**Product**
A six-axis industrial robot arm on a pedestal, with a milling spindle. It carves full-size car models, moulds and patterns in foam, clay and tooling board.

**Buyer and market**
- Model and pattern shops, supplied and serviced by our dealers
- 1,000 a year
- Mid-priced: cost matters, but accuracy comes first

**Performance**
- Payload 20 kg, centred up to 50 mm in front of the tool face and 80 mm off its axis
- Reach 1,725 mm from the base axis to the wrist centre
- Joint speeds, base to tool: 190, 205, 210, 400, 360 and 610°/s
- Base swing ±180°
- Cutter pointing straight down onto a roof 1.5 m above the floor, 1.3 m from the base axis
- Return to a taught point within 0.1 mm
- Spindle 1.1 kW, 18,000 rpm, for 10 mm shanks; removable for other tools

**Size and mass**
- Arm without pedestal and spindle: 260 kg at most, for a workshop crane
- At floor level, all but the cables within a 420 mm circle, so model trolleys pass close by

**Interfaces**
- Tool face to ISO 9409-1-63-4-M6
- Base: four M16 on a 276 mm square; some buyers bolt the bare arm to their own flat plate
- Our existing control cabinet, three-phase 200 V
- 6 bar air for a tool, available on the moving arm

**Environment and safety**
- Fine dust and wash-down: arm to IP65; the spindle may be open
- ISO 10218-1: holds its pose without power; buyers can narrow the base swing mechanically
- The arm's own wiring must not catch on the model beyond the shoulder

**Service**
- Greasing, any batteries and floor fixings within reach while the arm stands in place

**Our means**
Machining, grinding, welding, painting and assembly in house; outside foundries, forges, sheet-metal, moulding, printing, plating, electronics and drive suppliers.

The designer's answer:

**Where the joints go**

I start with the reach. I put the shoulder 150 mm in front of the base axis and 465 mm above the mounting face, then use 770 mm of upper arm and 805 mm of forearm: 150 + 770 + 805 = 1,725 mm. Nearly equal links fold close to the column.

The roof decides the pedestal. With spindle and cutter the tip lies 470 mm beyond the wrist centre, so the wrist must stand at 1,970 mm, 1,150 mm in front of the shoulder. From a base on the floor that is √(1,150² + 1,505²) = 1,894 mm, and the two links give only 1,575. On a 600 mm pedestal it is 1,463 mm, with the elbow still bent.

The upper arm hangs on one side of the turret, with motor 2 on the other side, on the axis itself. A forked shoulder would need a second cheek, and the reducer's own pair of main bearings is there to take the tilt. The elbow steps back, so the forearm lies in the plane of the base axis.

**What the joints must hold**

Stretched level with 20 kg, using estimated link masses, the shoulder carries 43×0.35 + 32×0.77 + 14×1.27 + 3×1.61 + 20×1.725 = 97 kg m, or 950 N m. Axis 3 carries about 280 N m. At the wrist the load sits √(150² + 80²) = 170 mm from the crossing of the axes: 33 N m, about 35 with the wrist's own mass. Axis 6 sees 20 × 9.81 × 0.08 = 16 N m.

| Axis | Motor | Ratio | Motor rpm at full speed | Static need, N m | Rated / peak, N m |
|---|---|---|---|---|---|
| 1 | 2.5 kW | 147 | 4,660 of 5,000 | none | 980 / 2,450 |
| 2 | 2.5 kW | 121 | 4,130 of 5,000 | 950 | 1,200 / 3,000 |
| 3 | 1.4 kW | 118 | 4,120 of 5,000 | 280 | 440 / 1,200 |
| 4 | 400 W | 80 | 5,330 of 6,000 | 35 | 70 / 190 |
| 5 | 400 W | 80 | 4,800 of 6,000 | 35 | 61 / 96 |
| 6 | 400 W | 50 | 5,080 of 6,000 | 16 | 34 / 44 |

Axes 1 to 3 get cycloidal reducers, whose main bearings also carry the arm. With axis 2 at full torque and the arm's recoil 0.32 m up, reducer 1 sees 3,000 + 2,500 × 0.32 = 3,800 N m of tilt; reducer 2 sees nearly axis 1's 2,450. I still have to check both against the maker's limits. The wrist axes get strain wave units. Axes 1, 3 and 4 are hollow for the harness, so their motors stand beside the axis and drive through a spur pair. On axis 2 I could do the same, but that mesh would add about 0.04 mm of backlash at full reach. I keep motor 2 coaxial and bring the cables to the axis from the upper arm's far side, in a duct. Its input gear then has no bearing of its own, so I grind the seats of reducer and motor in one holding. With 0.03 and 0.02 mm of play it runs within 0.025 mm of centre.

The six spur gears are 42CrMo4, hardened and tempered first and hobbed last on ground bores. That avoids quench distortion and flank grinding. The flanks see an estimated 420 MPa at rated torque and 690 at peak, against about 750. That margin is thin and needs an endurance run. On axis 1, 0.08 mm of backlash at a 96 mm radius, divided by 36.75, is 0.04 mm at full reach.

**The forearm's root**

The hard case is axes 2 and 3 starting together, up to full speed in 0.3 s, with gravity against them. The load then feels about 42 m/s², or 840 N. Its lever to reducer 4's rollers is 0.74 m. That gives 620 N m, plus about 220 from forearm and wrist: 840 N m. The start takes nearly all the peak torque of both drives, so they can hardly do worse. The reducer's bearing allows 580 N m, so alone it fails.

I add a 60 × 85 × 13 ball bearing 100 mm further out, in a nose inside the forearm's skirt, and join the two with a 42CrMo4 shaft. Its waist is 45 mm with a 25 mm bore; even the whole 840 N m gives 104 MPa there, about 180 at its 4 mm fillets, against some 300 for endless life. The waist flexes enough to share the load. How they share it depends on how well the two seats line up. With up to 0.05 mm between them I estimate at most 510 N m on the rollers in one extreme, and at most 8 kN on the balls, whose static rating is 16, in the other. Both figures need a test.

Motors 5 and 6 lie across the fork and drive belts under the side covers. I could put them behind the elbow and run nested shafts through axis 4, but that costs long shafts and extra gears. Two motors of 1.3 kg at about 0.59 m cost axis 3 only 15 N m.

**A full turn, and still a stop**

A fixed dog and stop cannot allow 360°, because both have width. The turret's dog therefore pushes a steel slider along a track in the base, 18° to either side, up to a polyurethane buffer. Contact comes at 181°. Twenty-eight M8 holes round the base take stops for a narrower swing. Axes 2 and 3 have cast dogs with renewable pads; full torque puts 3,000 / 0.138 = 22 kN on the shoulder's dog. The loaded arm's 114 kg m² at 3.58 rad/s bring another ½ × 114 × 3.58² = 730 J, and the rotor of motor 2, an estimated 0.0024 kg m² at 433 rad/s, adds 225 J through the reducer. That makes 955 J, at least 955 / 0.02 = 48 kN more over the pad's 20 mm. The stops of axes 1 to 3 must be reworked for such blows (on axis 1, where every lever is 150 mm longer, ½ × 146 × 3.32² = 800 J and 285 J from its rotor at 488 rad/s, 1,085 J in all). First I have to find a buffer that swallows them in the room there is, then size the dogs and lugs behind it, and a trial with the loaded arm must prove both. Longer buffers may cost axes 2 and 3 a few degrees.

**Castings, steel and the pedestal**

Base and turret are ductile iron: no axis has to lift them, and stiffness counts there. The castings beyond the shoulder are A356. At 1,000 a year the large cored pieces (base, turret, upper arm, elbow housing) are sand cast. Forearm, fork, wrist body and the cast covers justify permanent moulds. Draft is 1.5° as a rule, and the machined faces carry stock. The fork's two axis-5 bores are finished in one set-up so that they line up.

The pedestal is a 355.6 × 8 mm S235 tube with a ring welded inside its foot. An outside flange would break the 420 mm circle; mine ends at 366 with the hatch screws. If the shoulder pulls its full 3,000 N m with the arm upright, the moving mass pushes back with about 2.5 kN at 1.065 m, making 5.7 kN m at the floor. Eight M20 anchors on a 280 mm circle then see up to 10 kN each. A blow on an end stop pulls harder, so I must size them again once the buffers are chosen. The top plate is ground flat after welding.

**Cables**

The harness rises through axis 1, passes the duct, enters the arm on axis 2, climbs inside it, and crosses axes 3 and 4 through steel tubes with nylon bushes. Torsion cable is rated for 360° a metre. Axis 4 is the tightest: 270° over a metre, most of it coiled in the forearm. Motors 1 and 2 are fed by short loops outside the turret. An air line ends at the elbow. The spindle's lead stays outside in a hose, so the spindle comes off without opening the arm.

**Building and servicing it**

Reducer 1 and the base are bolted to the upturned turret first, then motors 1 and 2 and the upper arm. Elbow and fork are built on the bench. The harness is laid from the wrist down, and the floor cover closes the arm before it goes onto the pedestal. Grease ports open to the outside, axis 1 drains through the base's flank, and the batteries sit under two lids on the base.

**Check against the brief**

The model that follows doesn't yet have the stronger end stops, the blocks for a narrower swing or closer loops in the spindle's hose; all three hold up its release.

- Reach and joint speeds: met. Base swing of ±180°: met for the bare arm; with the spindle's hose fitted, to be tested. Roof: met, 1,463 of 1,575 mm.
- Payload: static torques met on every axis. The hard start is missed at the wrist: axis 5 would see 840 × 0.17 = 143 N m, of 96, and axis 6 67, of 44. With the full load the controller therefore keeps to about 26 m/s², gravity included. Shared roll bearings and wrist life to be tested. For full life at 2,000 rpm reducers 5 and 6 are good for about 44 and 21 N m, and larger ones do not fit this wrist.
- Repeatability 0.1 mm: to be tested; axis 1's spur mesh uses 0.04, or 0.05 at the tip of an outstretched cutter, and axis 3's mesh and the reducers' lost motion have yet to be added.
- Arm mass: 230 kg estimated against 260; to be weighed.
- Floor circle: met, 366 mm. Tool face, base pattern, flat-plate mounting, 200 V supply and air: met. Whether the existing cabinet's amplifiers give peaks of 38 A for axes 1 and 2, 19 for axis 3 and 7 for the others must be looked up.
- Spindle: met by its rating, 1.1 kW at 18,000 rpm with a 10 mm collet; it needs a 220 V inverter of its own and, as that can't raise the cabinet's 200 V, a transformer ahead of it, which isn't in the design yet. Left to itself, that inverter would keep the cutter at full speed after an emergency stop. I therefore choose one with a two-channel safe torque off, and wire both channels to the cabinet's stop circuit. How long the cutter then runs on is to be measured.
- IP65: to be tested. Every joint has a seal, every cover on the arm a gasket, and the elbow's vents a membrane. Motors 1 and 2 stand in the open and must be ordered to IP65.
- ISO 10218-1: missed until the end stops of axes 1 to 3 withstand the blows above and the base swing can be narrowed; then to be certified. Each joint's motor has a brake, but its holding torque is still to be specified: at the motor, axis 2 needs over 950 / 121 = 7.9 N m, axis 3 280 / 118 = 2.4 and the wrist axes 0.44; axes 4 to 6 have no hard stops. The narrower base swing is missed too: it takes blocks dowelled to the base, since a few M8 screws alone would slip under 2,450 / 0.158 = 15.5 kN from full torque and the blow besides. I can size them once the buffer for axis 1 is found.
- Wiring beyond the shoulder: met for the arm's own. The spindle hose can still catch, so its loops must be drawn in closer before release; it limits axes 4 and 6, by angles I have yet to find, and the spindle holds axis 5 to 130°.
- Service in place: met, with the anchors reached through a 150 × 180 mm hatch. Replacing reducer 1 means lifting the arm.
- Price: not costed; quotes for 1,000 a year have to settle it.

Two further weak spots: the turret's heavy ring over reducer 1 may hide voids, so I will section the first castings. The anchors sit almost under the rim of the top plate's 290 mm opening, so their floor holes are drilled from a template beforehand.

design.py (build123d, millimetres) builds the pieces and their assembly, and ends with product, the parts list, where each made piece names the folder of its shop programs. Its other words: bodies: what moves as one, the first standing still; joins: how the copies of a body hold; joints: a tree, each at 0 in the pose drawn; flexible: thin and springy; stops: copies that meet at the end of a range; couples: gears, screws, belts and cables; followers: pushed along until they touch; cables: drawn only; order: each copy with the way it comes from, and how far; show: about six seconds of the product at work; stands: false if it is held, hung or bolted down; mounted: what a wall, door or bench holds; pushed: stays until it is moved on; yearly: how many are made in a year; spec: the ratings, loads, sizes and flows of such a product; drives: what moves each axis; tools: tool points with their payload; unit: two parts of one bought reducer or screw. Part 1 of 5:

FILE: design.py
import functools
import math
from bisect import bisect
from itertools import accumulate
from types import SimpleNamespace as Sizes
from typing import NamedTuple

from build123d import *


def ring(pcd, count, start=0.0, centre=(0, 0)):
    """Places on a bolt circle."""
    return [polar(pcd / 2, start + 360 * k / count, centre) for k in range(count)]


def polar(radius, angle, centre=(0, 0)):
    return centre[0] + radius * math.cos(math.radians(angle)), centre[1] + radius * math.sin(math.radians(angle))


def grid(us, vs):
    return [(u, v) for u in us for v in vs]


def oblong(u0, u1, v0, v1, r):
    """The corner discs of a rounded rectangle."""
    return [(u0 + r, v0 + r, r), (u1 - r, v0 + r, r), (u1 - r, v1 - r, r), (u0 + r, v1 - r, r)]


# ---- Axes ----
PEDESTAL_H = 600
SHOULDER_X, SHOULDER_Z = 150, 465
SHOULDER = (SHOULDER_X, SHOULDER_Z)
UPPER_ARM_L = 770
WRIST_X = 805
FLANGE_X = 100
POSE = (12, 15, -80, 0, 52, 0)  # from the arm upright and stretched; axis 3 counts backward
RANGES = ((-180, 180), (-105, 155), (-163, 150), (-270, 270), (-145, 145), (-360, 360))
SPEEDS = (190, 205, 210, 400, 360, 610)

# ---- Shop sizes ----
STOCK = 3  # left on cast faces that are machined
DRAFT = 1.5
LEAD_IN = 0.5
DIAMOND_PRESS, DIAMOND_PLAY = 0.02, 0.03  # the second pin of each pair bears on two lands only, a sixth of its diameter wide, and so takes up 0.09 either way in the distance of the holes
PILOT_PLAY, SPIGOT_PLAY = 0.04, 0.15  # in bored seats, and in the large ones that are milled
SPIGOT_2_PLAY, PILOT_2_PLAY = 0.03, 0.02  # the seats of reducer 2 and its motor are ground in one holding: the input gear runs within 0.025 of the reducer's centre, and 0.03 is allowed
BEARING_PRESS, BEARING_SLIP, BEARING_FLOAT = 0.008, 0.02, 0.4  # tight ring, sliding ring, and its room along the axis
SEAL_PRESS = 0.2  # the rubber jacket of a lip seal is sold oversize
GASKET_T, GASKET_GAP, SIDE_GASKET_W = 1, 0.85, 11
PITCH = {3: 0.5, 4: 0.7, 5: 0.8, 6: 1.0, 8: 1.25, 10: 1.5, 12: 1.75, 16: 2.0}
TAP_DRILL = {3: 2.5, 4: 3.3, 5: 4.2, 6: 5.0, 8: 6.8, 10: 8.5, 12: 10.2, 16: 14.0}
CLEARANCE = {3: 3.4, 4: 4.5, 5: 5.5, 6: 6.6, 8: 9.0, 10: 11.0, 12: 13.5, 16: 18.0}
COARSE, DRILL_STOCK = {4: 4.8, 5: 5.8}, 0.8  # ISO 273 coarse: the holes of the long covers are cored small and drilled in one set-up
COUNTERBORE = {3: 6.5, 4: 8.0, 5: 10.0, 6: 11.0, 8: 15.0, 10: 18.0, 12: 20.0, 16: 34.0}
CAP_HEAD = {3: (5.5, 2.5), 4: (7, 3), 5: (8.5, 4), 6: (10, 5), 8: (13, 6), 10: (16, 8), 12: (18, 10), 16: (24, 14)}  # ISO 4762: head, key
BUTTON_HEAD = {4: (7.6, 2.2, 2.5), 5: (9.5, 2.75, 3), 6: (10.5, 3.3, 4)}  # ISO 7380: head, height, key
KEYS = {10: (3, 3, 1.8, 10), 14: (5, 5, 3, 10), 19: (6, 6, 3.5, 12), 24: (8, 7, 4, 18)}  # DIN 6885: width, height, depth in the shaft, length

# ---- Servo motors with brake and absolute encoder
BIG_MOTOR = Sizes(square=156, waist=146, diagonal=208, length=146, cap_d=92, cap_h=46, box=(24, 77, -47, 48, 45.5), flange=16, pilot=110, pcd=185, m=10, neck=28, shaft=24, seat=22, reach=80, end_m=8, bearing=(62, 16),
                  stator=134, rotor=88, stack=(22, 92), brake=98,  # its rated 12 N m ask 14 kPa of this air gap
                  sockets={"Main motor plug": (40, 30), "Encoder plug": (68, 12)})
ELBOW_MOTOR = Sizes(square=110, waist=108, diagonal=148, length=124, cap_d=64, cap_h=34, box=(-31, 31, 12, 39, 33.5), flange=12, pilot=95, pcd=130, m=8, neck=22, shaft=19, seat=16, reach=36, end_m=5, bearing=(47, 14),
                    stator=93, rotor=54, stack=(22, 75), brake=80, sockets={"Elbow motor plug": (-18, 18), "Encoder plug": (18, 18)})
WRIST_MOTOR = Sizes(square=60, waist=59, diagonal=80, length=86, cap_d=35, cap_h=24, box=(-21, 21, 6, 26, 17), flange=7, pilot=50, pcd=70, m=4, neck=17, shaft=14, seat=14, reach=28, end_m=4, bearing=(30, 7),
                    stator=51, rotor=30, stack=(15, 52), brake=55, sockets={"Wrist motor plug": (-11, 10), "Wrist encoder plug": (11, 10)})
MOTOR_PAD_W, MOTOR_PAD_H, MOTOR_SEAM = 70, 3, 1.2
# A power plug carries three phases, earth and the brake pair; an encoder plug six signal cores. The box on each motor (x0, x1, y0, y1, height) has their sockets on y1
ROUND_PLUGS = {"Main motor plug": Sizes(m=23, collar=27, length=56), "Elbow motor plug": Sizes(m=17, collar=21, length=48), "Encoder plug": Sizes(m=12, collar=15, length=42)}  # M23, M17 and M12 x 1
LATCHED_PLUGS = {"Wrist motor plug": Sizes(width=13.8, height=9.6, length=11), "Wrist encoder plug": Sizes(width=9.8, height=8.2, length=11)}  # two rows of three, pitch 4.2 and 3
PLUG_DEPTH, LATCH_W, LATCH_T, LATCH_BARB, LATCH_REACH = 8, 4, 1, 0.6, 4

# ---- Cycloidal reducers: z = 0 on the seat of the case, the motor toward +z
REDUCER_1 = Sizes(flange=256, flange_t=22, pcd=234, count=8, m=12, body=210, back=16, reach=57, carrier=176, out_pcd=146, out_count=9, out_m=12, shaft=80, bore=64, ratio=36.75)
REDUCER_2 = Sizes(flange=221, flange_t=22, pcd=203, count=12, m=10, body=184, back=12, reach=68, carrier=156, out_pcd=126, out_count=12, out_m=12, shaft=40, bore=0, ratio=121)
REDUCER_3 = Sizes(flange=222, flange_t=18, pcd=204, count=8, m=10, body=182, back=14, reach=49, carrier=150, out_pcd=122, out_count=9, out_m=10, shaft=50, bore=44, ratio=32.54)
CARRIER_PILOT, RELIEF, TUBE_SEAT = 5, 5, 7  # under the carrier's face
# M8 holes under each carrier, for the harness post, the earth lug and to press the link off
JACKING_1 = [polar(47, a) for a in (45, 90, 135, 225, 270, 315)]
POST_2, EARTH_2, *JACKING_2 = [polar(40, a) for a in (60, 120, 180, 225, 315, 0)]
POST_3, *JACKING_3 = ring(76, 6, 0, (0, UPPER_ARM_L))

# ---- Spur stages ahead of the hollow reducers, with their cable tubes
STAGE_1 = Sizes(module=2, pinion=24, wheel=96, start=28, width=20, hub=112, pcd=99, m=6, bearing=(80, 100, 10), seal=(60, 80, 8), tube=(54, 60), press=0.08, roof=73, well=60)
STAGE_3 = Sizes(module=1.5, pinion=26, wheel=94, start=26, width=14, hub=80, pcd=68, m=5, bearing=(50, 65, 7), seal=(40, 52, 7), tube=(35, 40), press=0.06, roof=62, well=48)
STAGE_4 = Sizes(module=1, pinion=40, wheel=64, width=12, length=17, hub=60, pcd=45, m=4, seal=(30, 40, 7), tube=(25, 30), press=0.05)
CENTRES_1, CENTRES_3, CENTRES_4 = (s.module * (s.pinion + s.wheel) / 2 for s in (STAGE_1, STAGE_3, STAGE_4))
TUBE_NECK, BUSH_L = 3.5, 18  # height of the collar on a cable tube, and length of the nylon bush in its mouth
# There is no machine to grind flanks, so the gears are of steel that is hardened and tempered beforehand, and their teeth are cut last, free of quench distortion.
# The flanks bear 420 MPa at most at rated torque and 690 at peak, against 750 for endless life
BACKLASH = 0.02  # of the module, on each gear: 0.08, 0.06 and 0.04 in the three meshes
PINION_PROUD = 0.5  # beyond the end of its shaft, so that the end washer clamps it

# ---- Strain wave reducers: z = 0 on the input side of the flange, the output toward +z
REDUCER_4 = Sizes(flange=147, flange_t=11, pcd=132, count=12, m=5, body=115, back=32.5, reach=25, output=97, out_pcd=72, out_count=12, out_m=5, thread=7.5, cup=82, shaft=44, bore=36, tail=39.5, end=54, ratio=50)
REDUCER_5 = Sizes(flange=93, flange_t=6, pcd=82, count=8, m=5, body=70, back=5, reach=26, output=54, out_pcd=40, out_count=6, out_m=5, thread=11.5, cup=51, shaft=17, bore=0, tail=20, end=14, ratio=80)
REDUCER_6 = Sizes(flange=79, flange_t=6, pcd=70, count=8, m=4, body=60, back=12, reach=20, output=46, out_pcd=27, out_count=6, out_m=5, thread=11.5, cup=43, shaft=14, bore=0, tail=52, end=10, ratio=50)
OUTPUT_PILOT = 3
REDUCER_4_TURN = 15  # keeps its screws clear of those of the roll housing

# ---- End stops: cast dogs and lugs take the blow; a pad that an overrun has crushed is renewed
OVERRUN = 1  # degrees from the end of a range to its stop
STOP_H, STOP_GAP = 22, 5  # height of a dog, and the room between cast faces that pass each other
STOP_R_2, STOP_R_3, DOG_HALF_2, DOG_HALF_3 = 138, 130, 22, 13
PAD_W, PAD_H, PAD_T, PAD_SEAT = 30, 20, 20, 3
# Axis 1 makes a full turn, so the turret's dog takes a slider along, up to a buffer at either end of a track in the base
TRACK_R, TRACK_DEPTH, SLIDER_W, SLIDER_T, BUFFER_D, BUFFER_H = 148, 10, 19.6, 25, 20, 12
RACE_W, RACE_DEPTH = 22, 12  # under the turret; its roof passes 1 above the slider and keeps it in the track
SLIDER_ARC, SLIDER_SWING, DOG_ARC, DOG_HALF_1 = 6, 18, 11.5, 22  # degrees to each side, and half the dog's width
BUFFER_ARC = SLIDER_SWING + SLIDER_ARC + 2 * math.degrees(math.asin((SLIDER_W + BUFFER_D) / 4 / TRACK_R))
MARK_D, MARK_DEPTH = 3, 1.5  # two such dimples face each other at the zero of each axis, to reset the encoder's turn count

# ---- Pedestal ----
COLUMN_D, COLUMN_WALL = 355.6, 8
TOP_PLATE_D, TOP_PLATE_STOCK, TOP_PLATE_T, TOP_PLATE_HOLE = 470, 25, 24.6, 290
FOOT_RING_T, FOOT_RING_HOLE, ANCHORS = 20, 210, ring(280, 8)  # for M20 anchors
# A hatch at the rear left lets a torque wrench reach the anchors while the arm stands on the pedestal
HATCH_ANGLE, HATCH_Z, HATCH_W, HATCH_H, HATCH_LAP, HATCH_ARC, HATCH_T = 150, 160, 150, 180, 20, 32, 2
HATCH_SCREWS = grid((3 - HATCH_ARC, HATCH_ARC - 3), [HATCH_Z + way * HATCH_H / 2 for way in (-1, 1)])  # degrees from its middle, height

# ---- Base: z = 0 on the mounting face ----
BASE_R, BASE_H, BASE_WALL = 172, 135, 10
FOOT_PITCH, FOOT_R, FOOT_H = 276, 38, 22
FOOT_BOLTS = grid((-FOOT_PITCH / 2, FOOT_PITCH / 2), (-FOOT_PITCH / 2, FOOT_PITCH / 2))
FOOT_DOWELS, FOOT_DOWEL_DEPTH = [(160, -120), (160, 120)], 14
SEAT_1 = 165
BASE_DECK, DECK_T = SEAT_1 - REDUCER_1.reach, 16
BASE_MOUTH, FLOOR_COVER_D, FLOOR_COVER_T, FLOOR_RECESS, FLOOR_SCREWS = 240, 280, 2, 6, ring(262, 6, 30)
STOP_HOLES_1 = ring(316, 36, 5)[4:-4]  # all round but for the slider's track
BASE_SEAL, BASE_SEAL_Z = (210, 240, 15), 130  # runs on the case of reducer 1
GUTTER = [(131, 0, 4), (176, 0, 4)]  # drains the top of that seal and the track
DRAIN_ANGLE, DRAIN_Z, DRAIN_M, DRAIN_R = 20, 97, 16, (54, BASE_R - 5)  # old grease leaves from under reducer 1
BOX_X, BOX_FRONT, BOX_HALF, BOX_H, NECK_HALF = -262, -186, 160, 145, 108
BOX_WINDOW = oblong(-138, 138, 22, 124, 12)
# An angle carries the harness clips; it and the earth lug are screwed on through the connector window
BRACKET_X, BRACKET_Z, BRACKET_LEGS, BRACKET_T, BRACKET_L = -191, 88, (60, 30), 5, 60
BRACKET_SCREWS, BRACKET_CLIP, EARTH_1 = grid((-18, 18), (108,)), (-145, 0), (-48, 108)
PANEL, PANEL_T = oblong(-156, 156, 4, 142, 6), 5
PANEL_SCREWS = grid((-148, 148), (13, 133)) + grid((-12,), (13, 133))
SOCKETS = [(-58, 78), (26, 78), (110, 78)]
SOCKET_FLANGE, SOCKET_CUTOUT, SOCKET_INSERT, SOCKET_HOLES, SOCKET_HALF = oblong(-21.5, 21.5, -46.5, 46.5, 4), (35, 65), 14, grid((-16, 16), (-41.5, 41.5)), 36.5  # heavy-duty connectors, size 10 B
SOCKET_WINDOW, LID_WINDOW = oblong(*(way * size / 2 for size in SOCKET_CUTOUT for way in (-1, 1)), 3), oblong(-29, 29, -49, 49, 18)  # in the gaskets
AIR_PORT, EARTH_STUD = (-118, 45), (-118, 95)
LID_SPOTS, LID_L, LID_W, LID_H = [(-225, -72), (-225, 82)], 70, 108, 40
LID = oblong(-LID_L / 2, LID_L / 2, -LID_W / 2, LID_W / 2, 7)
LID_SCREWS, LID_SCREW_SEAT, LEAD_HOLE_Y = grid((-28, 28), (-47, 47)), 29, 42
BOARD_L, BOARD_W, BOARD_T, BOARD_CORNER, BOARD_SOCKET_Y, BOARD_SCREWS, STANDOFF_H = 50, 70, 1.6, 3, 22, grid((-20, 20), (-30, 30)), 8
HOLDER_HOLES = grid((-8.475, 8.475), (-10,))  # of the CR123 cell holder

# ---- Turret: heights as on the base ----
TURRET_R, TURRET_RIM, TURRET_Z, TURRET_TOP, TURRET_WALL = 170, 150, 139, 264, 8
TURRET_CONE = [(TURRET_RIM - 4, TURRET_Z - 10), (TURRET_R, TURRET_Z + 36)]  # radius and height, under the skirt
MOTOR_1_ANGLE = 132
MOTOR_1_AT, MOTOR_1_Z = polar(CENTRES_1, MOTOR_1_ANGLE), SEAT_1 + STAGE_1.start + BIG_MOTOR.reach
SEAT_RUN_OUT = 7  # past the column the seat of motor 1 slants forward, and runs out over the edge of its pad
SEAT_2, CHAMBER_2, MOTOR_2_Y, HUB_R, HUB_RING_R, HUB_RING_Y = -30, 34, 22, 114, 151, -10
STOP_HOLES_2, STOP_M = [polar(STOP_R_2, 90 - a, SHOULDER) for a in range(-115, 146, 20)], 10
COLUMN_ROWS = [(168, -10, 140, -60, 124), (205, -14, 176, -56, 164), (245, -8, 192, -32, 150), (290, 2, 212, -11, 100), (330, 8, 234, -9, 60), (375, 16, 252, -8, 20), (420, 40, 256, -7, 7)]  # z, x0, x1, y0, y1
RAMP_FOOT, RAMP_ANGLE, RAMP_L, HOOD_W = (-170, 260), 20, 172, 124
HOOD_COVER = [(26, -26, 8), (34, -70, 8), (72, -110, 8), (156, -110, 8), (156, -26, 8)]
HOOD_WINDOW, HOOD_SCREWS = oblong(66, 146, -94, -34, 12), [d[:2] for d in HOOD_COVER]
STUB, DUCT_Y = [(-78, 258, 42), (78, 246, 30), (86, 278, 20)], -200
DUCT = [(-78, 258, 42), (62, 266, 50), (SHOULDER_X, SHOULDER_Z, 54), (0, 330, -30)]
DUCT_PLATE_T, DUCT_H, DUCT_SCREW_SEAT, DUCT_WALL, STUB_WALL = 5, 30, 19, 4.5, 17
STUB_WINDOW = [(x, z, r - STUB_WALL - 1) for x, z, r in STUB]
FEED_RIB, FEED_RIB_Y = oblong(26, 62, 288, 345, 8), (-14, 16)  # feeds the cable stub from the shoulder ring as the iron freezes
STUB_END = oblong(-120, 12, MOTOR_1_Z - 1, 295, 3)  # a wall shuts the stub's inner end, from the pad of motor 1 up to the hood
COLUMN_NOSE, COLUMN_NOSE_Y = oblong(180, 240, 270, 340, 8), (-10, 3)  # the core keeps out of the column's slim front corner
DUCT_STUB_SCREWS = [(-112, 258), (-66, 292), (0, 292), (-66, 224), (56, 224)]
DUCT_DOWELS = [(-101, 281), (99, 258)]  # keep the cable tube on axis 2
DUCT_LEG_SCREWS = [(67, 388), (108, 484), (169, 507), (192, 446), (142, 338)]
GLANDS_1, GLANDS_2, GLAND_X, GLAND_Y = [(14, 245), (41, 245)], [(92, 288), (120, 288)], -163, 108
GREASE_1, GREASE_1_X, GREASE_2 = [(-46, 200), (-18, 200)], -158, polar(87, 0, SHOULDER)
GLAND_M, GREASE_M, AIR_M, AIR_STUB = 16, 10, 14, 24
TOP_LUG, TOP_LUG_HOLE, REAR_LUG = oblong(128, 186, 560, 612, 8), (157, 594), [(34, 536, 7), (70, 506, 7), (92, 532, 7), (56, 562, 7)]

# ---- Upper arm: z along it from axis 2 ----
ARM_ROWS = [(0, -212, -22, 138, 3, 6, -65), (70, -211, -22, 129, 3, 6, -70), (140, -208, -24, 108, 3, 4, -95), (200, -210, -52, 90, 3, 3, -128), (270, -215, -94, 77, 3.2, 3, -155),
            (360, -224, -116, 69, 3.4, 3.2, -170), (470, -236, -122, 68, 3.5, 3.4, -175), (570, -244, -114, 76, 3.8, 3.4, -175), (650, -244, -92, 89, 4.5, 4, -168),
            (710, -244, -90, 99, 5.5, 6, -165), (UPPER_ARM_L, -244, -90, 104, 6, 7, -165)]  # z, y0, y1, half width, fullness outside and inside, y of the crest
ARM_ROOM_ROWS = [(0, -182, -116, 96, 4, 6, -140), (80, -182, -116, 94, 4, 6, -140), (125, -185, -84, 98, 3.4, 5, -125), (160, -188, -58, 88, 3.2, 4, -118), (215, -194, -76, 74, 3.2, 3, -136), (280, -202, -108, 65, 3.4, 3, -158),
                 (360, -210, -127, 59, 3.6, 3.2, -170), (470, -219, -132, 58, 3.8, 3.4, -175), (570, -220, -128, 65, 4, 3.4, -175), (650, -220, -134, 77, 4.5, 4, -176),
                 (710, -220, -137, 86, 5, 6, -178), (UPPER_ARM_L, -220, -137, 90, 5, 6, -178)]
ARM_ENDS = (128, 102)  # beyond the two axes; 12 short of full round ends, to lie within 1000
ARM_RIM_2, ARM_BACK_2, ARM_RIM_3, ARM_BACK_3 = -36, -192, -104, -230
ARM_DOGS = [(ARM_RIM_2, STOP_R_2, DOG_HALF_2), (ARM_RIM_3, UPPER_ARM_L - STOP_R_3, DOG_HALF_3)]  # y of the foot, z, half width
ARM_FLANK = (110, 500)  # the outer flank climbs between these heights
ARM_WEB_2, ARM_WEB_3 = 15, 13
# Grease goes in on the motor side of reducers 2 and 3, passes their discs and the carrier's bore, and leaves through the arm's web, between two screws
OUTLET_2, OUTLET_3, OUTLET_SUNK, OUTLET_END = (128, -105), (109, -20), 7.5, 41  # radius and angle of the mouth; depth under the carrier; radius of the sump
SHOULDER_MOUTH, SHOULDER_COVER_D, SHOULDER_SCREWS, COVER_T = 154, 178, ring(166, 6), 3
ARM_MOUTH = 144
ARM_COVER = [(0, UPPER_ARM_L, 88), (-40, 640, 20), (40, 640, 20)]
ARM_COVER_SCREWS = [polar(80, a, (0, UPPER_ARM_L)) for a in (-30, 30, 90, 150, 210)] + grid((-46, 46), (636,))
ARM_CLIPS = [(-14, 300, -209), (-6, 570, ARM_BACK_3)]  # x, z, y

# ---- Elbow: x along the forearm from axis 3 ----
SEAT_3 = -72
ELBOW_X, ELBOW_R, ELBOW_FRONT, BULKHEAD_T, DOME_H, DOME_WALL, DOME_TOP = -45, 130, 145, 12, 176, 5, 8
ELBOW_FLOOR = SEAT_3 + STAGE_3.roof
ELBOW_ROWS = [(ELBOW_X, ELBOW_R, 80, 188, 4.4), (20, 123, 80, 182, 4.2), (80, 106, 80, 142, 3.6), (ELBOW_FRONT + 12, 82, 74, 86, 3.2)]  # x, half height, depth of the housing, of the cover, fullness
MOTOR_3_AT = (-CENTRES_3, 0)
DOME_ANGLES = (90, 130, 180, 230)
STRIP_T, STRIP_GAP = 3, 2  # foam between cover and bulkhead
DOME_SCREWS, DOME_SEAT = [polar(ELBOW_R - 7, a, (ELBOW_X, 0)) for a in DOME_ANGLES] + grid((100,), (-93, 93)), -35
VENT_XS, VENT_HALF, VENT_W, SQUARE_VENT = (-68, -50, -32, -14), 68, 8, oblong(-112, -88, -15, 15, 4)
MEMBRANE, MEMBRANE_T = [(-108, 13, 9), (-108, -13, 9), (-68, -68, 9), (-14, -68, 9), (-14, 68, 9), (-68, 68, 9)], 0.5
GREASE_3, GREASE_3_Z, ELBOW_CLIP = (10, -38), -120, (55, -26, 111)
AIR_OUTLET, AIR_OUTLET_X, AIR_PAD_HALF = (-22, 74), -155, 15  # looks rearward, 60 to the side of the upper arm's stop dog
FLOOR_POCKETS, TRUNK_CLIP, FLOOR_CLIP = grid((-106,), (-70, 70)), (10, 66), (32, 48)
GUSSET_X, GUSSET_H, GUSSET_Z = 64, 46, (50, 64)  # two ribs behind the bulkhead
ELBOW_LUGS = [*([polar(ELBOW_R - 14, a + apart, (ELBOW_X, 0)) for apart in (-6, 6)] for a in (155, 205)), [(70, 96), (90, 82)]]  # two tapped holes in each, for the user's equipment
ELBOW_LUG_Y, DOME_HOLE_Y = -70, 55
SEAT_4, NOSE_R = 201, 74.5
GREASE_4, GREASE_4_Z = (158, 22), 80
NOSE_SCREWS, NOSE_DOWELS, NOSE_SEAT = [(-50, -57), (-50, 57), (54, -60), (54, 60)], [(0, -74), (0, 74)], 158

# ---- Forearm and fork: x from axis 3 ----
FOREARM_X, FORK_X, FOREARM_R, NECK_R, FOREARM_WALL, FOREARM_WEB, NECK_FLANGE = 234, 472, 67, 53, 6, 20, 14
FOREARM_ROWS = [(FOREARM_X - 10, FOREARM_R + 1, FOREARM_R + 1, 2), (FOREARM_X + 8, FOREARM_R, FOREARM_R, 2), (285, 59.5, 59.5, 2), (340, 56.5, 56.5, 2), (420, NECK_R, NECK_R, 2),
                (440, 55, 54, 2.7), (460, 60, 58, 6), (FORK_X + 10, 60.5, 58.5, 7)]  # x, half height, half width, fullness
# The forearm is bolted to a steel shaft that runs in two bearings 100 apart: the crossed rollers of reducer 4, and a ball bearing in a nose on the elbow.
# With 20 kg held 50 beyond the flange and axes 2 and 3 starting together in 0.3 s they share 840 N m. The shaft's waist yields enough that the rollers
# take 510 N m at most of the 580 allowed, and the balls 8 kN at most of 16, with the two seats up to 0.05 out of line
ROLL_BEARING, ROLL_SEAL, ROLL_BEARING_X, ROLL_NOSE_END, ROLL_SHAFT_END, ROLL_PILOT = (60, 85, 13), (60, 85, 8), 311, 334, 341, 5
ROLL_FLANGE_D, ROLL_FLANGE_T, ROLL_WAIST, ROLL_FILLET, ROLL_COLLAR, ROLL_NOSE_SEAT = 104, 10, 45, 4, (64, 4), 226
HUB_SCREWS, HUB_DOWEL = ring(46, 8, 22.5), (0, 25)
NECK_SCREWS, NECK_BORE, NECK_DOWELS = grid((-47, 47), (-44, 44)), 82, [(-49, 0), (49, 0)]
GROMMET_D, GROMMET_T, GROMMET_SEAT, GROMMET_HOLE = 88, 10, 8.5, (0, -30)
FORK_HALF, FORK_R, FORK_GAP, FORK_THROAT = 57, 58, 43, 690
SIDE_COVER, SIDE_COVER_H, SHELL_WALL = [(512, -34, 24), (WRIST_X, 0, FORK_R), (512, 34, 24)], 25, 4
SIDE_SCREWS = grid((590, 740), (-51.5, 51.5)) + [(494.5, 0)] + [polar(52, a, (WRIST_X, 0)) for a in (-45, 45)]
PULLEY_W, BELT_BACK, BELT_LAND = 14, 1.17, 0.57
PULLEY_TEETH, BELT_PITCH, BELT_W, BELT_TEETH_5, BELT_TEETH_6, BELT_Y = 24, 5, 9, 130, 90, 70  # HTD 5M
MOTOR_5_X, MOTOR_6_X = (WRIST_X - (teeth - PULLEY_TEETH) * BELT_PITCH / 2 for teeth in (BELT_TEETH_5, BELT_TEETH_6))
MOTOR_PLATE_Y, MOTOR_PLATE_T, MOTOR_PLATE_SCREWS, CHEEK_SEAT = 49, 4, grid((-24, 24), (-39, 39)), 51
BELT_SLACK, BELT_TAKE_UP = 7, 2  # a motor slides in to let its belt over the flanges, and out to tension it
SIDE_SCREW_SEAT, FORK_CLIPS = 17, [(505, 44.5), (636, 44.5)]
FORK_SPARE_SCREWS = grid((555, 595), (-15, 15))  # close the holes for a valve bracket

# ---- Wrist: from the crossing of axes 5 and 6 ----
WRIST_R, WRIST_HALF, WRIST_NOSE_R, SEAT_6 = 47, 41, 41, 64
WRIST_BEARING, WRIST_SEAL, WRIST_BEARING_Y, WRIST_WEB = (40, 52, 7), (42, 55, 7), -26, 8
SLEEVE_FLANGE, SLEEVE_PILOT, SLEEVE_SCREWS, SHAFT_BEARINGS = 82, 56, ring(70, 6), ((15, 28, 7), (15, 24, 5))
SHAFT_SEAL, GREASE_6_Z = (15, 26, 7), 44
WRIST_DATUM = 20  # bored with the output pilot; the bearing side is centred on it
MITRE = Sizes(module=1.5, teeth=20, face=6, front=12, back=26, hub=22, set_screw=21.5)
TOOL_FLANGE_D, TOOL_RECESS, TOOL_RECESS_DEPTH, TOOL_SCREWS, TOOL_DOWEL = 80, 40, 6, ring(63, 4, 45), (0, 31.5)  # ISO 9409-1-63-4-M6
TOOL_FLANGE_WEB = 4.5

# ---- Milling spindle and its holder ----
TOOL_PLATE_T, SPINDLE_W, SPINDLE_H, SPINDLE_FRONT, SPINDLE_NOSE, CHUCK_X, CUTTER_TIP = 16, 70, 80, 280, 300, 320, 470
SPINDLE_REAR, FAN_ROOM = FLANGE_X + TOOL_PLATE_T + 10, 14  # the fan draws its air through the gap behind the spindle
AIR_DUCTS = [oblong(y - 8, y + 8, z - 4.5, z + 4.5, 4) for y, z in grid((-23, 23), (-32.5, 32.5))]
CHEEK, CHEEK_T = [(104.5, -40, 4), (150, -40, 4), (272, -14, 6), (272, 14, 6), (150, 40, 4), (104.5, 40, 4)], 6
CHEEK_PLATE_SCREWS, CHEEK_SPINDLE_SCREWS = grid((109,), (-33, 33)), [(160, -22), (160, 22), (255, 0)]
HOSE_D = 16
HOSE_SEAT, HOSE_GLAND_M, HOSE_GLAND_L, SPINDLE_LEAD_D = 18, 20, 32, 8
CLIP_T, LUG_T, LUG_BARREL_Z, LOCK_WASHER_T, NUT_H = 1.6, 1, 2.6, 0.6, 4.7
CLIP_SIZES = {"Hose clip": Sizes(d=HOSE_D, m=5, reach=18), "Harness clip": Sizes(d=22, m=8, reach=20), "Duct clip": Sizes(d=22, m=4, reach=20), "Elbow clip": Sizes(d=13, m=8, reach=16),
              "Harness guide": Sizes(d=32, m=8, reach=24.5)}
DUCT_ANGLE = math.degrees(math.atan2(SHOULDER_Z - DUCT[1][1], SHOULDER_X - DUCT[1][0]))
DUCT_CLIPS = [polar(CLIP_SIZES["Duct clip"].reach, DUCT_ANGLE + 90, polar(run, DUCT_ANGLE, DUCT[1])) for run in (35, 85)]
SPINDLE_INLET, CUTTER_D, PLUG_L = (216, 10, -59.7), 10, 104
SPINDLE_CLIP = (162, SPINDLE_INLET[1] - CLIP_SIZES["Hose clip"].reach)  # in line with the gland


# ---- Faces, outlines and flowing bodies ----
class Side(NamedTuple):
    """A face of a piece: places on it are (u, v), and out points away from the metal."""
    origin: Vector
    u: Vector
    v: Vector
    out: Vector

    def point(self, spot=(0, 0), up=0.0):
        return self.origin + self.u * spot[0] + self.v * spot[1] + self.out * up

    def plane(self, spot=(0, 0), up=0.0):
        return Plane(self.point(spot, up), x_dir=self.u, z_dir=self.out)

    def place(self, spot=(0, 0), up=0.0):
        return self.plane(spot, up).location

    def sunk(self, depth):
        return self._replace(origin=self.point(up=-depth))


def side(way, at=0.0):
    """The face that looks along way ("-Y") at that coordinate; u and v are the other two axes in their order."""
    axes = {"X": Vector(1, 0, 0), "Y": Vector(0, 1, 0), "Z": Vector(0, 0, 1)}
    normal = axes.pop(way[1])
    return Side(normal * at, *axes.values(), normal * (1 if way[0] == "+" else -1))


def radial(face, radius, angle, up, centre=(0, 0)):
    """The face that looks outward from a drum which stands on another face."""
    out = face.point(polar(1, angle)) - face.origin
    return Side(face.point(polar(radius, angle, centre), up), face.out.cross(out), face.out, out)


FLAT = side("+Z")
RAMP = Side(Vector(RAMP_FOOT[0], 0, RAMP_FOOT[1]), Vector(1, 0, 0).rotate(Axis.Y, -RAMP_ANGLE), Vector(0, 1, 0), Vector(0, 0, 1).rotate(Axis.Y, -RAMP_ANGLE))
LEAN = math.tan(math.radians(DRAFT))


def corners(discs, inset=0.0):
    """Start, middle and end of each arc of a line drawn taut round discs (u, v, r), anticlockwise; a negative r is an inside corner."""
    runs = [math.degrees(math.atan2(b[1] - a[1], b[0] - a[0]) - math.acos((a[2] - b[2]) / math.dist(a[:2], b[:2]))) for a, b in zip(discs, discs[1:] + discs[:1])]
    sweeps = [(runs[k] - runs[k - 1]) % math.copysign(360, disc[2]) for k, disc in enumerate(discs)]
    return [[polar(disc[2] - inset, runs[k - 1] + sweeps[k] * t, disc) for t in (0, 0.5, 1)] for k, disc in enumerate(discs)]


def outline(face, discs, inset=0.0, up=0.0):
    """A sketch of arcs and tangent lines on a face."""
    arcs = [[face.point(p, up) for p in arc] for arc in corners(discs, inset)]
    return Face(Wire([edge for a, b in zip(arcs, arcs[1:] + arcs[:1]) for edge in (Edge.make_three_point_arc(*a), Edge.make_line(a[2], b[0]))]))


def pad(face, discs, height, inset=0.0, edge=0.0, lean=LEAN, mode=Mode.ADD):
    """A drafted extrusion that rises from a face, its top edge rounded."""
    solid = Solid.make_loft([outline(face, discs, inset + lean * up, up).outer_wire() for up in (0, height)], ruled=True)
    if edge:
        solid = solid.fillet(edge, solid.faces().sort_by(Axis(face.origin, face.out))[-1].edges())
    add(solid, mode=mode)


def plate(face, discs, thickness, inset=0.0, mode=Mode.ADD):
    extrude(outline(face, discs, inset), thickness, dir=face.out, mode=mode)


def bow(radius, width, start, end):
    """A round-ended strip along an arc about the origin, as the points of its four arcs."""
    ends, middle = [polar(radius, a) for a in (start, end)], (start + end) / 2
    return [[polar(radius + width / 2, a) for a in (start, middle, end)], [polar(width / 2, end + a, ends[1]) for a in (0, 90, 180)],
            [polar(radius - width / 2, a) for a in (end, middle, start)], [polar(width / 2, start + a, ends[0]) for a in (180, 270, 360)]]


def bowed(face, arcs, thickness, mode=Mode.ADD):
    extrude(Face(Wire([Edge.make_three_point_arc(*map(face.point, arc)) for arc in arcs])), thickness, dir=face.out, mode=mode)


def stop_lug(start, end, dog_half, near, far, centre=(0, 0)):
    """The outline of a lug between the two angles at which a dog's range ends; its flanks meet the dog's pads square."""
    flanks = ((start + OVERRUN, 90, (near, far)), (end - OVERRUN, -90, (far, near)))
    return [(*polar(dog_half + PAD_T + 3, angle + turn, polar(run, angle, centre)), 3) for angle, turn, runs in flanks for run in runs]


def profile(points, face=FLAT, spot=(0, 0)):
    """A half section through (radius, height) or (radius, height, corner radius)."""
    at = [face.point((spot[0] + p[0], spot[1]), p[1]) for p in points]
    sketch = Face(Wire.make_polygon(at))
    for p, corner in zip(points, at):
        if len(p) == 3:
            sketch = sketch.fillet_2d(p[2], [sketch.vertices().sort_by_distance(corner)[0]])
    return sketch


def revolved(points, face=FLAT, spots=((0, 0),), mode=Mode.ADD):
    """Revolves a half section about the face's normal, at each of the spots."""
    add([Solid.revolve(profile(points, face, spot), 360, Axis(face.point(spot), face.out)) for spot in spots], mode=mode)


def rod(d, z0, z1, bore=0.0):
    return [(bore / 2, z0), (d / 2, z0), (d / 2, z1), (bore / 2, z1)]


def boss(d, z0, z1, edge=2.0):
    """Half section of a cast boss, d across at its top z1."""
    return [(0, z0), (d / 2 + 1.5 * LEAN * abs(z1 - z0), z0), (d / 2, z1, edge), (0, z1)]


def flank(points, pull, inward):
    """Cuts a flat flank along a line in the parting plane, drafted both ways."""
    sketch = Face(Wire.make_polygon(points))
    add(Solid.extrude(sketch, (Vector(pull) + Vector(inward) * LEAN) * 300).fuse(Solid.extrude(sketch, (Vector(inward) * LEAN - Vector(pull)) * 300)), mode=Mode.SUBTRACT)


def cropped(face, pull, half):
    """Ends a casting at a face that lies along the pull, leaving stock and draft over half its width."""
    across, top = face.out.cross(Vector(pull)) * 400, face.point(up=STOCK - 1 + LEAN * half)
    flank([top - across, top + across, top + across + face.out * 200, top - across + face.out * 200], pull, -face.out)


def section(x, y0, y1, z0, z1, n0, n1, crest, slope):
    """The outline across X at x, parted on z = 0 and highest at y = crest. n: 2 an ellipse, 6 nearly square, on the side of y0 and of y1."""
    edges, count = [], 16
    for high in (z1, z0):
        lean, fine = min(slope * abs(high), 0.25 * (y1 - y0)), []
        for k in range(401):
            c, s = math.cos(k * math.pi / 400), math.sin(k * math.pi / 400) * (0 < k < 400)
            half, power = (y1 - crest, n1) if c > 0 else (crest - y0, n0)
            rise = s ** (2 / power)
            fine.append((x, crest + (half - min(lean, 0.6 * half) * rise) * math.copysign(abs(c) ** (2 / power), c), high * rise))
        run = [0, *accumulate(math.dist(a, b) for a, b in zip(fine, fine[1:]))]
        spots = [(bisect(run, s := run[-1] * k / count) - 1, s) for k in range(1, count)]
        points = [Vector(fine[0]), *(Vector(fine[i]) + (Vector(fine[i + 1]) - Vector(fine[i])) * ((s - run[i]) / (run[i + 1] - run[i])) for i, s in spots), Vector(fine[-1])]
        ways = [Vector(0, -lean, way * high).normalized() * (run[-1] / count) for way in (1, -1)]
        edges.append(Edge.make_spline(points, ways, parameters=list(range(count + 1)), scale=False))
    return Wire(edges)


def round_end(row, way, about, reach=None):
    """Rows that close a body as a hub turned about "y" or "z" through that row, toward -x (way -1) or +x."""
    x, y0, y1, z0, z1, n0, n1, crest = row
    rows = []
    for f in (0.08, 0.16, 0.26, 0.38, 0.5, 0.62, 0.74, 0.84, 0.92, 0.98):
        s = math.sqrt(1 - f * f)
        g0, g1 = ((1 - s ** n) ** (1 / n) for n in (n0, n1))
        full = [2 + (n - 2) * (0.25 + 0.75 * f * f) for n in (n0, n1)]
        if about == "y":
            rows.append((x + way * s * (reach or z1), crest + (y0 - crest) * g0, crest + (y1 - crest) * g1, z0 * f, z1 * f, *full, crest))
        else:
            rows.append((x + way * s * y1, y0 * f, y1 * f, z0 * g0, z1 * g0, *full, crest))
    return rows[::-way]


def even(rows, count):
    """Rows at even steps, on curves that pass through the given ones and never overshoot them."""
    steps = [math.hypot(b[0] - a[0], max(abs(v - u) for u, v in zip(a[1:5], b[1:5]))) for a, b in zip(rows, rows[1:])]
    rates = [[(v - u) / h for u, v in zip(a, b)] for a, b, h in zip(rows, rows[1:], steps)]
    slopes = [rates[0], *([2 * p * q / (p + q) if p * q > 0 else 0 for p, q in zip(a, b)] for a, b in zip(rates, rates[1:])), rates[-1]]
    out = []
    for i in range(count):
        s, k = i * sum(steps) / (count - 1), 0
        while k < len(steps) - 1 and s > steps[k]:
            s, k = s - steps[k], k + 1
        t, h = s / steps[k], steps[k]
        out.append([(1 + 2 * t) * (1 - t) ** 2 * a + t * (1 - t) ** 2 * h * p + t * t * (3 - 2 * t) * b + t * t * (t - 1) * h * q for a, b, p, q in zip(rows[k], rows[k + 1], slopes[k], slopes[k + 1])])
    return out


def lofted(rows, at, count=20, mode=Mode.ADD):
    """A smooth body through rows (x, y0, y1, z0, z1, n0, n1, crest), drafted away from its parting."""
    rows = even(rows, count)
    near = [(rows[max(k - 1, 0)], rows[min(k + 1, count - 1)]) for k in range(count)]
    steep = [min(math.hypot(1, max(abs(b[1] - a[1]), abs(b[2] - a[2])) / (b[0] - a[0])), 4) for a, b in near]
    add(Solid.make_loft([at * section(*row, LEAN * s) for row, s in zip(rows, steep)]), mode=mode)


# ---- Machined features: each cuts the piece that is being built and is kept by name for its program ----
CUTS = []
OPEN = 300  # a cut is open to the cutter over this height


def faced(name, face):
    CUTS.append(Sizes(kind="face", name=name, face=face))
    plate(face, oblong(-1000, 1000, -1000, 1000, 1), OPEN, mode=Mode.SUBTRACT)


def bored(name, face, d, depth, spot=(0, 0), fit=False):
    """A round pocket; one that fits has a lead-in."""
    CUTS.append(Sizes(kind="bore", name=name, face=face, d=d, depth=depth, spot=spot, fit=fit))
    mouth = [(d / 2, -LEAD_IN), (d / 2 + LEAD_IN, 0), (d / 2 + LEAD_IN, 0.1), (0, 0.1)] if fit else [(d / 2, OPEN), (0, OPEN)]
    revolved([(0, -depth), (d / 2, -depth), *mouth], face, [spot], Mode.SUBTRACT)


def pocketed(name, face, discs, depth):
    CUTS.append(Sizes(kind="pocket", name=name, face=face, discs=discs, depth=depth))
    plate(face.sunk(depth), discs, OPEN, mode=Mode.SUBTRACT)


def grooved(name, face, radius, width, start, end, depth):
    """A round-ended groove along an arc."""
    CUTS.append(Sizes(kind="groove", name=name, face=face, discs=[(0, 0, radius)], radius=radius, width=width, start=start, end=end, depth=depth))
    bowed(face.sunk(depth), bow(radius, width, start, end), OPEN, Mode.SUBTRACT)


def drill_point(d):
    return d / 2 / math.tan(math.radians(59))


def drilled(name, face, spots, d, depth):
    CUTS.append(Sizes(kind="drill", name=name, face=face, spots=spots, d=d, depth=depth))
    revolved([(0, -depth - drill_point(d)), (d / 2, -depth), (d / 2, OPEN), (0, OPEN)], face, spots, Mode.SUBTRACT)


def spot_faced(name, face, spots, d):
    CUTS.append(Sizes(kind="spot face", name=name, face=face, spots=spots, d=d))
    revolved(rod(d, 0, OPEN), face, spots, Mode.SUBTRACT)


def counterbored(name, seat, spots, m, grip):
    """Holes for socket screws whose heads bear on the seat."""
    spot_faced(name, seat, spots, COUNTERBORE[m])
    drilled(name, seat, spots, CLEARANCE[m], grip + 1)


def tapped(name, face, spots, m, depth, pitch=None, hole=None):
    """Threads at their major diameter, with the tap drill running on beneath them."""
    core, pitch = m - pitch if pitch else TAP_DRILL[m], pitch or PITCH[m]
    hole = hole or depth + 2.5 * pitch
    CUTS.append(Sizes(kind="tap", name=name, face=face, spots=spots, d=m, depth=depth, pitch=pitch, core=core, hole=hole))
    revolved([(0, -hole - drill_point(core)), (core / 2, -hole), (core / 2, -depth), (m / 2, -depth), (m / 2, 1), (0, 1)], face, spots, Mode.SUBTRACT)


def reamed(name, face, spots, d, depth, beyond=1.5):
    core, hole = d - 0.2, depth + beyond
    CUTS.append(Sizes(kind="ream", name=name, face=face, spots=spots, d=d, depth=depth, core=core, hole=hole))
    revolved([(0, -hole - drill_point(core)), *[(core / 2, -hole)] * bool(beyond), (core / 2, -depth), (d / 2, -depth), (d / 2, -LEAD_IN), (d / 2 + LEAD_IN, 0), (0, 0)], face, spots, Mode.SUBTRACT)


def marked(face, spot):
    """A zero mark."""
    CUTS.append(Sizes(kind="mark", name="zero marks", face=face, spots=[spot], core=MARK_D, hole=MARK_DEPTH))
    revolved(rod(MARK_D, -MARK_DEPTH, 3), face, [spot], Mode.SUBTRACT)


def pierced(spots, d, thickness):
    """Holes through a flat piece."""
    with Locations(*[(u, v, thickness) for u, v in spots]):
        Hole(d / 2, thickness)


def case_bolts(unit, turn=0.0, centre=(0, 0)):
    return ring(unit.pcd, unit.count, turn + 180 / unit.count, centre)


def output_bolts(unit, centre=(0, 0)):
    return ring(unit.out_pcd, unit.out_count, 0, centre)


def motor_bolts(motor, centre=(0, 0)):
    return ring(motor.pcd, 4, 45, centre)


def bearing_z(stage):
    return stage.start + stage.width + 2


def seal_z(stage):
    return bearing_z(stage) + stage.bearing[2] + 1


def gear_chamber(seat, unit, stage, turn):
    """Seats of a hollow reducer, of its centre gear's bearing and of the seal on its cable tube."""
    roof = bearing_z(stage) + 2
    bored("gear chamber", seat, unit.body - 4, roof)
    bored("reducer spigot", seat, unit.body + SPIGOT_PLAY, unit.back + 1, fit=True)  # the bearing centres the reducer in this play before its screws are tightened
    bored("bearing seat", seat.sunk(roof), stage.bearing[1] + PILOT_PLAY, stage.bearing[2] - 2 + BEARING_FLOAT, fit=True)
    bored("inner ring relief", seat, stage.bearing[1] - 5, seal_z(stage))
    bored("seal seat", seat.sunk(seal_z(stage)), stage.seal[1], stage.seal[2], fit=True)
    bored("cable tube passage", seat, stage.tube[1] + 2, stage.roof + 5)
    tapped("reducer case screws", seat, case_bolts(unit, turn), unit.m, 22)


# ---- Castings: the skin and the cored room as they are poured, then the machined piece ----
@functools.cache
def base_skin():
    sole = side("+Z", -STOCK)
    with BuildPart() as skin:
        revolved([(0, -STOCK), (BASE_R, -STOCK), (BASE_R - 4, BASE_H + STOCK, 4), (BASE_SEAL[1] / 2 - STOCK, BASE_H + STOCK, 2), (BASE_SEAL[1] / 2 - STOCK - 2, BASE_DECK + 8, 4),
                  (60, BASE_DECK + 8, 3), (58, BASE_DECK - RELIEF, 3), (0, BASE_DECK - RELIEF)])
        pad(sole, oblong(BOX_X - 5.5, BOX_FRONT + 3, -BOX_HALF - 3, BOX_HALF + 3, 12), BOX_H + 2 * STOCK, edge=3)
        pad(sole, [(BOX_X + 30, 10 - NECK_HALF, 10), (-112, 10 - NECK_HALF, 10), (0, 0, -135), (-112, NECK_HALF - 10, 10), (BOX_X + 30, NECK_HALF - 10, 10)], BASE_H - 4, edge=5)
        for angle, bolt in zip((225, 135, 315, 45), FOOT_BOLTS):
            pad(sole, [(*polar(105, angle), 64), (*bolt, FOOT_R)], FOOT_H + 2 * STOCK - 1, edge=4)
    return skin.part


@functools.cache
def base_room():
    with BuildPart() as room:
        inner, roof = BASE_R - BASE_WALL, BASE_DECK - DECK_T - 2
        revolved([(0, -STOCK), (BASE_MOUTH / 2, -STOCK), (BASE_MOUTH / 2, 14), (inner, 14, 5), (inner - 3, BASE_H - 20, 5), (141, BASE_H - 20, 5), (139, roof + 10, 5), (100, roof + 10, 5), (90, roof, 5), (0, roof)])
        pad(side("+Z", 14), oblong(BOX_X + 30, -110, BASE_WALL - NECK_HALF, NECK_HALF - BASE_WALL, 10), 82, edge=5)
        pad(side("+Z", 10), oblong(BOX_X + 12, BOX_FRONT - 7, 8 - BOX_HALF, BOX_HALF - 8, 14), BOX_H - 22, edge=5)
        pad(side("+X", BOX_X - 8), BOX_WINDOW, 26)
        pad(side("-Z", BASE_H - 15), [(*polar(r + 6, DRAIN_ANGLE), 15) for r in DRAIN_R], BASE_H - DRAIN_Z, edge=5, mode=Mode.SUBTRACT)  # rib round the grease drain
    return room.part


DRAIN_1, BRACKET_SEAT = radial(FLAT, DRAIN_R[1], DRAIN_ANGLE, DRAIN_Z), side("-X", BRACKET_X)

def make_base():
    top, sole, rear, lid = side("+Z", BASE_H), side("-Z"), side("-X", BOX_X), side("+Z", BOX_H)
    deck = side("+Z", BASE_DECK)
    with BuildPart() as base:
        add(base_skin())
        add(base_room(), mode=Mode.SUBTRACT)
        faced("mounting face", sole)
        bored("floor cover recess", sole, FLOOR_COVER_D + 2, FLOOR_RECESS)
        tapped("floor cover screws", sole.sunk(FLOOR_RECESS), FLOOR_SCREWS, 5, 10)
        spot_faced("carrier screws", side("-Z", BASE_DECK - DECK_T), output_bolts(REDUCER_1), COUNTERBORE[REDUCER_1.out_m])
        faced("lid face", lid)
        bored("top face", top, 2 * BASE_R + 4, 0)
        bored("room for the case screws", top, REDUCER_1.flange + 6, BASE_H - BASE_SEAL_Z)
        bored("room for the reducer", top, BASE_SEAL[1] - 8, BASE_H - BASE_DECK - CARRIER_PILOT)
        bored("seal seat", side("+Z", BASE_SEAL_Z), *BASE_SEAL[1:], fit=True)
        grooved("track of the stop slider", top, TRACK_R, BUFFER_D + 0.1, -BUFFER_ARC, BUFFER_ARC, TRACK_DEPTH)
        pocketed("gutter", top, GUTTER, TRACK_DEPTH + 1)
        bored("carrier pilot", deck.sunk(-CARRIER_PILOT), REDUCER_1.carrier + SPIGOT_PLAY, CARRIER_PILOT, fit=True)
        bored("seat of the tube's collar", deck, STAGE_1.tube[1] + 8, TUBE_SEAT)
        bored("cable tube seat", deck.sunk(TUBE_SEAT), STAGE_1.tube[1], DECK_T, fit=True)
        tapped("jacking holes", deck.sunk(RELIEF), JACKING_1, 8, 17)
        drilled("carrier screws", deck, output_bolts(REDUCER_1), CLEARANCE[REDUCER_1.out_m], DECK_T + 1)
        tapped("holes for range stops", top, STOP_HOLES_1, 8, 10)
        drilled("grease well", deck.sunk(RELIEF), [polar(DRAIN_R[0], DRAIN_ANGLE)], CLEARANCE[10], 4)
        spot_faced("foot bolts", side("+Z", FOOT_H), FOOT_BOLTS, COUNTERBORE[16])
        drilled("foot bolts", sole, FOOT_BOLTS, CLEARANCE[16], FOOT_H + 4)
        reamed("foot dowels", sole, FOOT_DOWELS, 10, FOOT_H + 4)
        tapped("lid screws", lid, [(x + u, y + v) for x, y in LID_SPOTS for u, v in LID_SCREWS], 4, 8)
        tapped("board standoffs", lid, [(x + u, y + v) for x, y in LID_SPOTS for u, v in BOARD_SCREWS], 3, 7.5)
        drilled("battery lead holes", lid, [(x, y + LEAD_HOLE_Y) for x, y in LID_SPOTS], CLEARANCE[10], 14)
        faced("connector face", rear)
        tapped("connector plate screws", rear, PANEL_SCREWS, 5, 9)
        pocketed("seat of bracket and earth lug", BRACKET_SEAT, oblong(EARTH_1[0] - 14, BRACKET_L / 2 + 8, BRACKET_Z - 4, BRACKET_Z + BRACKET_LEGS[1] + 3, 11), 0)
        tapped("bracket screws", BRACKET_SEAT, BRACKET_SCREWS, 6, 13)
        tapped("earth screw", BRACKET_SEAT, [EARTH_1], 8, 13)
        spot_faced("grease drain", DRAIN_1, [(0, 0)], 24)
        tapped("grease drain", DRAIN_1, [(0, 0)], DRAIN_M, 15, 1.5, DRAIN_R[1] - DRAIN_R[0] - 2)
        marked(side("+Z", BASE_H - 7), (-BASE_R - 4, 0))
    return base.part


def shell_skin(discs, height, edge):
    """A cast cover that lies on z = 0, with stock on its rim."""
    with BuildPart() as skin:
        pad(side("+Z", -2), discs, height + 2, edge=edge, lean=1.5 * LEAN)
    return skin.part


def shell(discs, height, edge, screws, m, core, wall=SHELL_WALL):
    """The cover hollowed, with a cored boss for each screw."""
    with BuildPart() as room:
        pad(side("+Z", -2), discs, height + 2 - wall, wall, max(edge - wall, 1.2), 1.5 * LEAN)
        revolved([(0, -3), (CLEARANCE[m] / 2 + 3.2, -3), (CLEARANCE[m] / 2 + 3.2 + LEAN * height, height), (0, height)], FLAT, screws, Mode.SUBTRACT)
        revolved([(0, -2), (core / 2, -2), (core / 2 + LEAN * height / 2, height), (0, height)], FLAT, screws)
    return shell_skin(discs, height, edge) - room.part


@functools.cache
def battery_lid_casting():
    return shell(LID, LID_H, 4, LID_SCREWS, 4, CLEARANCE[4])


def make_battery_lid():
    with BuildPart() as lid:
        add(battery_lid_casting())
        faced("rim", side("-Z"))
        spot_faced("lid screws", side("+Z", LID_SCREW_SEAT), LID_SCREWS, COUNTERBORE[4])
    return lid.part


def turret_forms(wall):
    """Skirt, hood, motor pad, cable stub and column, all smaller by wall."""
    r, top = TURRET_R - wall, TURRET_TOP - wall
    crown = RAMP.point((RAMP_L, 0), STOCK + 2 - 16)
    heel = RAMP.point((-30, 0), STOCK + 2 - 16)
    pad(side("-Y", -wall), [(heel.X, 200, 16), (crown.X + 12, 200, 16), (crown.X, crown.Z, 16), (heel.X, heel.Z, 16)], HOOD_W - 2 * wall, wall + 3 * bool(wall), 0 if wall else 6)
    revolved(rod(2 * r, 0, SHOULDER_Z), mode=Mode.INTERSECT)
    foot = [(0, TURRET_Z + 22), (r - 6, TURRET_Z + 22, 3)] if wall else [(0, TURRET_CONE[0][1]), TURRET_CONE[0]]
    revolved([*foot, (r, TURRET_CONE[1][1], 30), (r, top, 44 - wall), (0, top)])
    x, y, half = *MOTOR_1_AT, BIG_MOTOR.square / 2 + 5
    deck = [(x - half + 21, -10, 24), (x + half - 21, -10, 24), (x + half - 24, y + half - 24, 24), (x - half + 24, y + half - 24, 24)]
    root = [(-130, -10, 24), (x + half - 21, -10, 24), (x + half - 24, 125, 24), (-92, 92, 24)]
    levels = ((root, TURRET_Z + 22 + wall), (deck, MOTOR_1_Z - 48 + wall / 2), (deck, MOTOR_1_Z + (-14 if wall else 8)))
    motor_pad = Solid.make_loft([outline(side("+Z", z), discs, wall).outer_wire() for discs, z in levels], ruled=True)
    motor_pad = motor_pad.split(Plane.XZ, Keep.BOTTOM).split(Plane((0, 0, MOTOR_1_Z + 7), z_dir=(0, LEAN, 1)), Keep.BOTTOM)
    add(motor_pad)
    rows = [(z, x0 + wall, x1 - wall, min(y0 + wall, -1), y1 - 1.6 * wall, 4, 2.4, (x0 + x1) / 2 - 15) for z, x0, x1, y0, y1 in COLUMN_ROWS[1:5] if wall] or [(z, x0, x1, y0, y1, 4, 2.4, (x0 + x1) / 2 - 15) for z, x0, x1, y0, y1 in COLUMN_ROWS]
    lofted(rows, Plane.ZX, 14)
    pad(side("-Y"), STUB, STOCK - DUCT_Y, (STUB_WALL if wall else 0) + DUCT_Y * LEAN)


GLAND_PAD = [(*spot, 19) for spot in GLANDS_2]


@functools.cache
def turret_skin():
    with BuildPart() as skin:
        turret_forms(0)
        revolved([(51, 0), (REDUCER_2.body / 2 - 5, 0, 3), (REDUCER_2.body / 2 - STOCK, SEAT_2 - STOCK), (HUB_R + 2, SEAT_2 - STOCK, 2), (HUB_R + 4, HUB_RING_Y, 3), (HUB_RING_R - 1, HUB_RING_Y, 2), (HUB_RING_R, 0), (HUB_RING_R - 1, 8, 4), (HUB_R + 3, 9, 6),
                  (HUB_R, MOTOR_2_Y + STOCK, 3), (52, MOTOR_2_Y + STOCK)], side("+Y"), [SHOULDER])
        for lug in (TOP_LUG, REAR_LUG):
            pad(side("+Y"), lug, MOTOR_2_Y - 2, edge=3)
        pad(side("+Y"), GLAND_PAD, GLAND_Y + 2, edge=2)
        pad(side("-Y"), stop_lug(90 - RANGES[1][0], 90 - RANGES[1][1], DOG_HALF_2, 100, STOP_R_2 + 12, SHOULDER), -ARM_RIM_2 - STOP_GAP, edge=1.5)
        for way in ("+Y", "-Y"):  # the dog of axis 1 reaches out over the base's ring of holes
            pad(side(way), oblong(2 - TURRET_R, 10 - TURRET_RIM, TURRET_Z - 9, TURRET_Z + 42, 4), DOG_HALF_1, edge=2)
        cropped(side("-Z", TURRET_Z), (0, 1, 0), TURRET_RIM)
    return skin.part


@functools.cache
def turret_room():
    roof = SEAT_1 + STAGE_1.roof
    with BuildPart() as room:
        turret_forms(TURRET_WALL)
        revolved([(0, 100), (141, 100), (139, SEAT_1 + 12, 4), (129, SEAT_1 + 34, 4), (113, SEAT_1 + 38, 3), (112, roof - 12, 6), (60, roof - 11, 4), (56, roof, 4), (0, roof)], mode=Mode.SUBTRACT)
        revolved(rod(STAGE_1.well + 18, SEAT_1 + 2, SHOULDER_Z), FLAT, [MOTOR_1_AT], Mode.SUBTRACT)
        revolved(rod(24, 60, 200), side("-X"), GREASE_1, Mode.SUBTRACT)
        pad(side("-X", GLAND_X + 11), [(*spot, 18) for spot in GLANDS_1], 20, mode=Mode.SUBTRACT)
        pad(side("+Y", GLAND_Y - 34), GLAND_PAD, 40, 1, mode=Mode.SUBTRACT)
        revolved(rod(26, -5, 26), side("+Y"), STOP_HOLES_2[-1:], Mode.SUBTRACT)
        pad(side("+Y", FEED_RIB_Y[0]), FEED_RIB, FEED_RIB_Y[1] - FEED_RIB_Y[0], edge=3, mode=Mode.SUBTRACT)
        pad(side("-Y"), STUB_END, TURRET_WALL, mode=Mode.SUBTRACT)
        pad(side("+Y", COLUMN_NOSE_Y[0]), COLUMN_NOSE, COLUMN_NOSE_Y[1] - COLUMN_NOSE_Y[0], edge=3, mode=Mode.SUBTRACT)
        chamber, bearing = SEAT_1 + bearing_z(STAGE_1) - 1, STAGE_1.bearing[1] / 2 - STOCK
        revolved([(0, 110), (128, 110), (127, SEAT_1 - STOCK, 3), (100, SEAT_1 - STOCK, 3), (99, chamber, 4), (bearing, chamber, 3), (bearing - 1, chamber + 8, 3),
                  (27, chamber + 8, 3), (26, roof + 5), (0, roof + 5)])
        revolved(rod(STAGE_1.well, MOTOR_1_Z - BIG_MOTOR.reach - 14, MOTOR_1_Z - 1), FLAT, [MOTOR_1_AT])
    return room.part
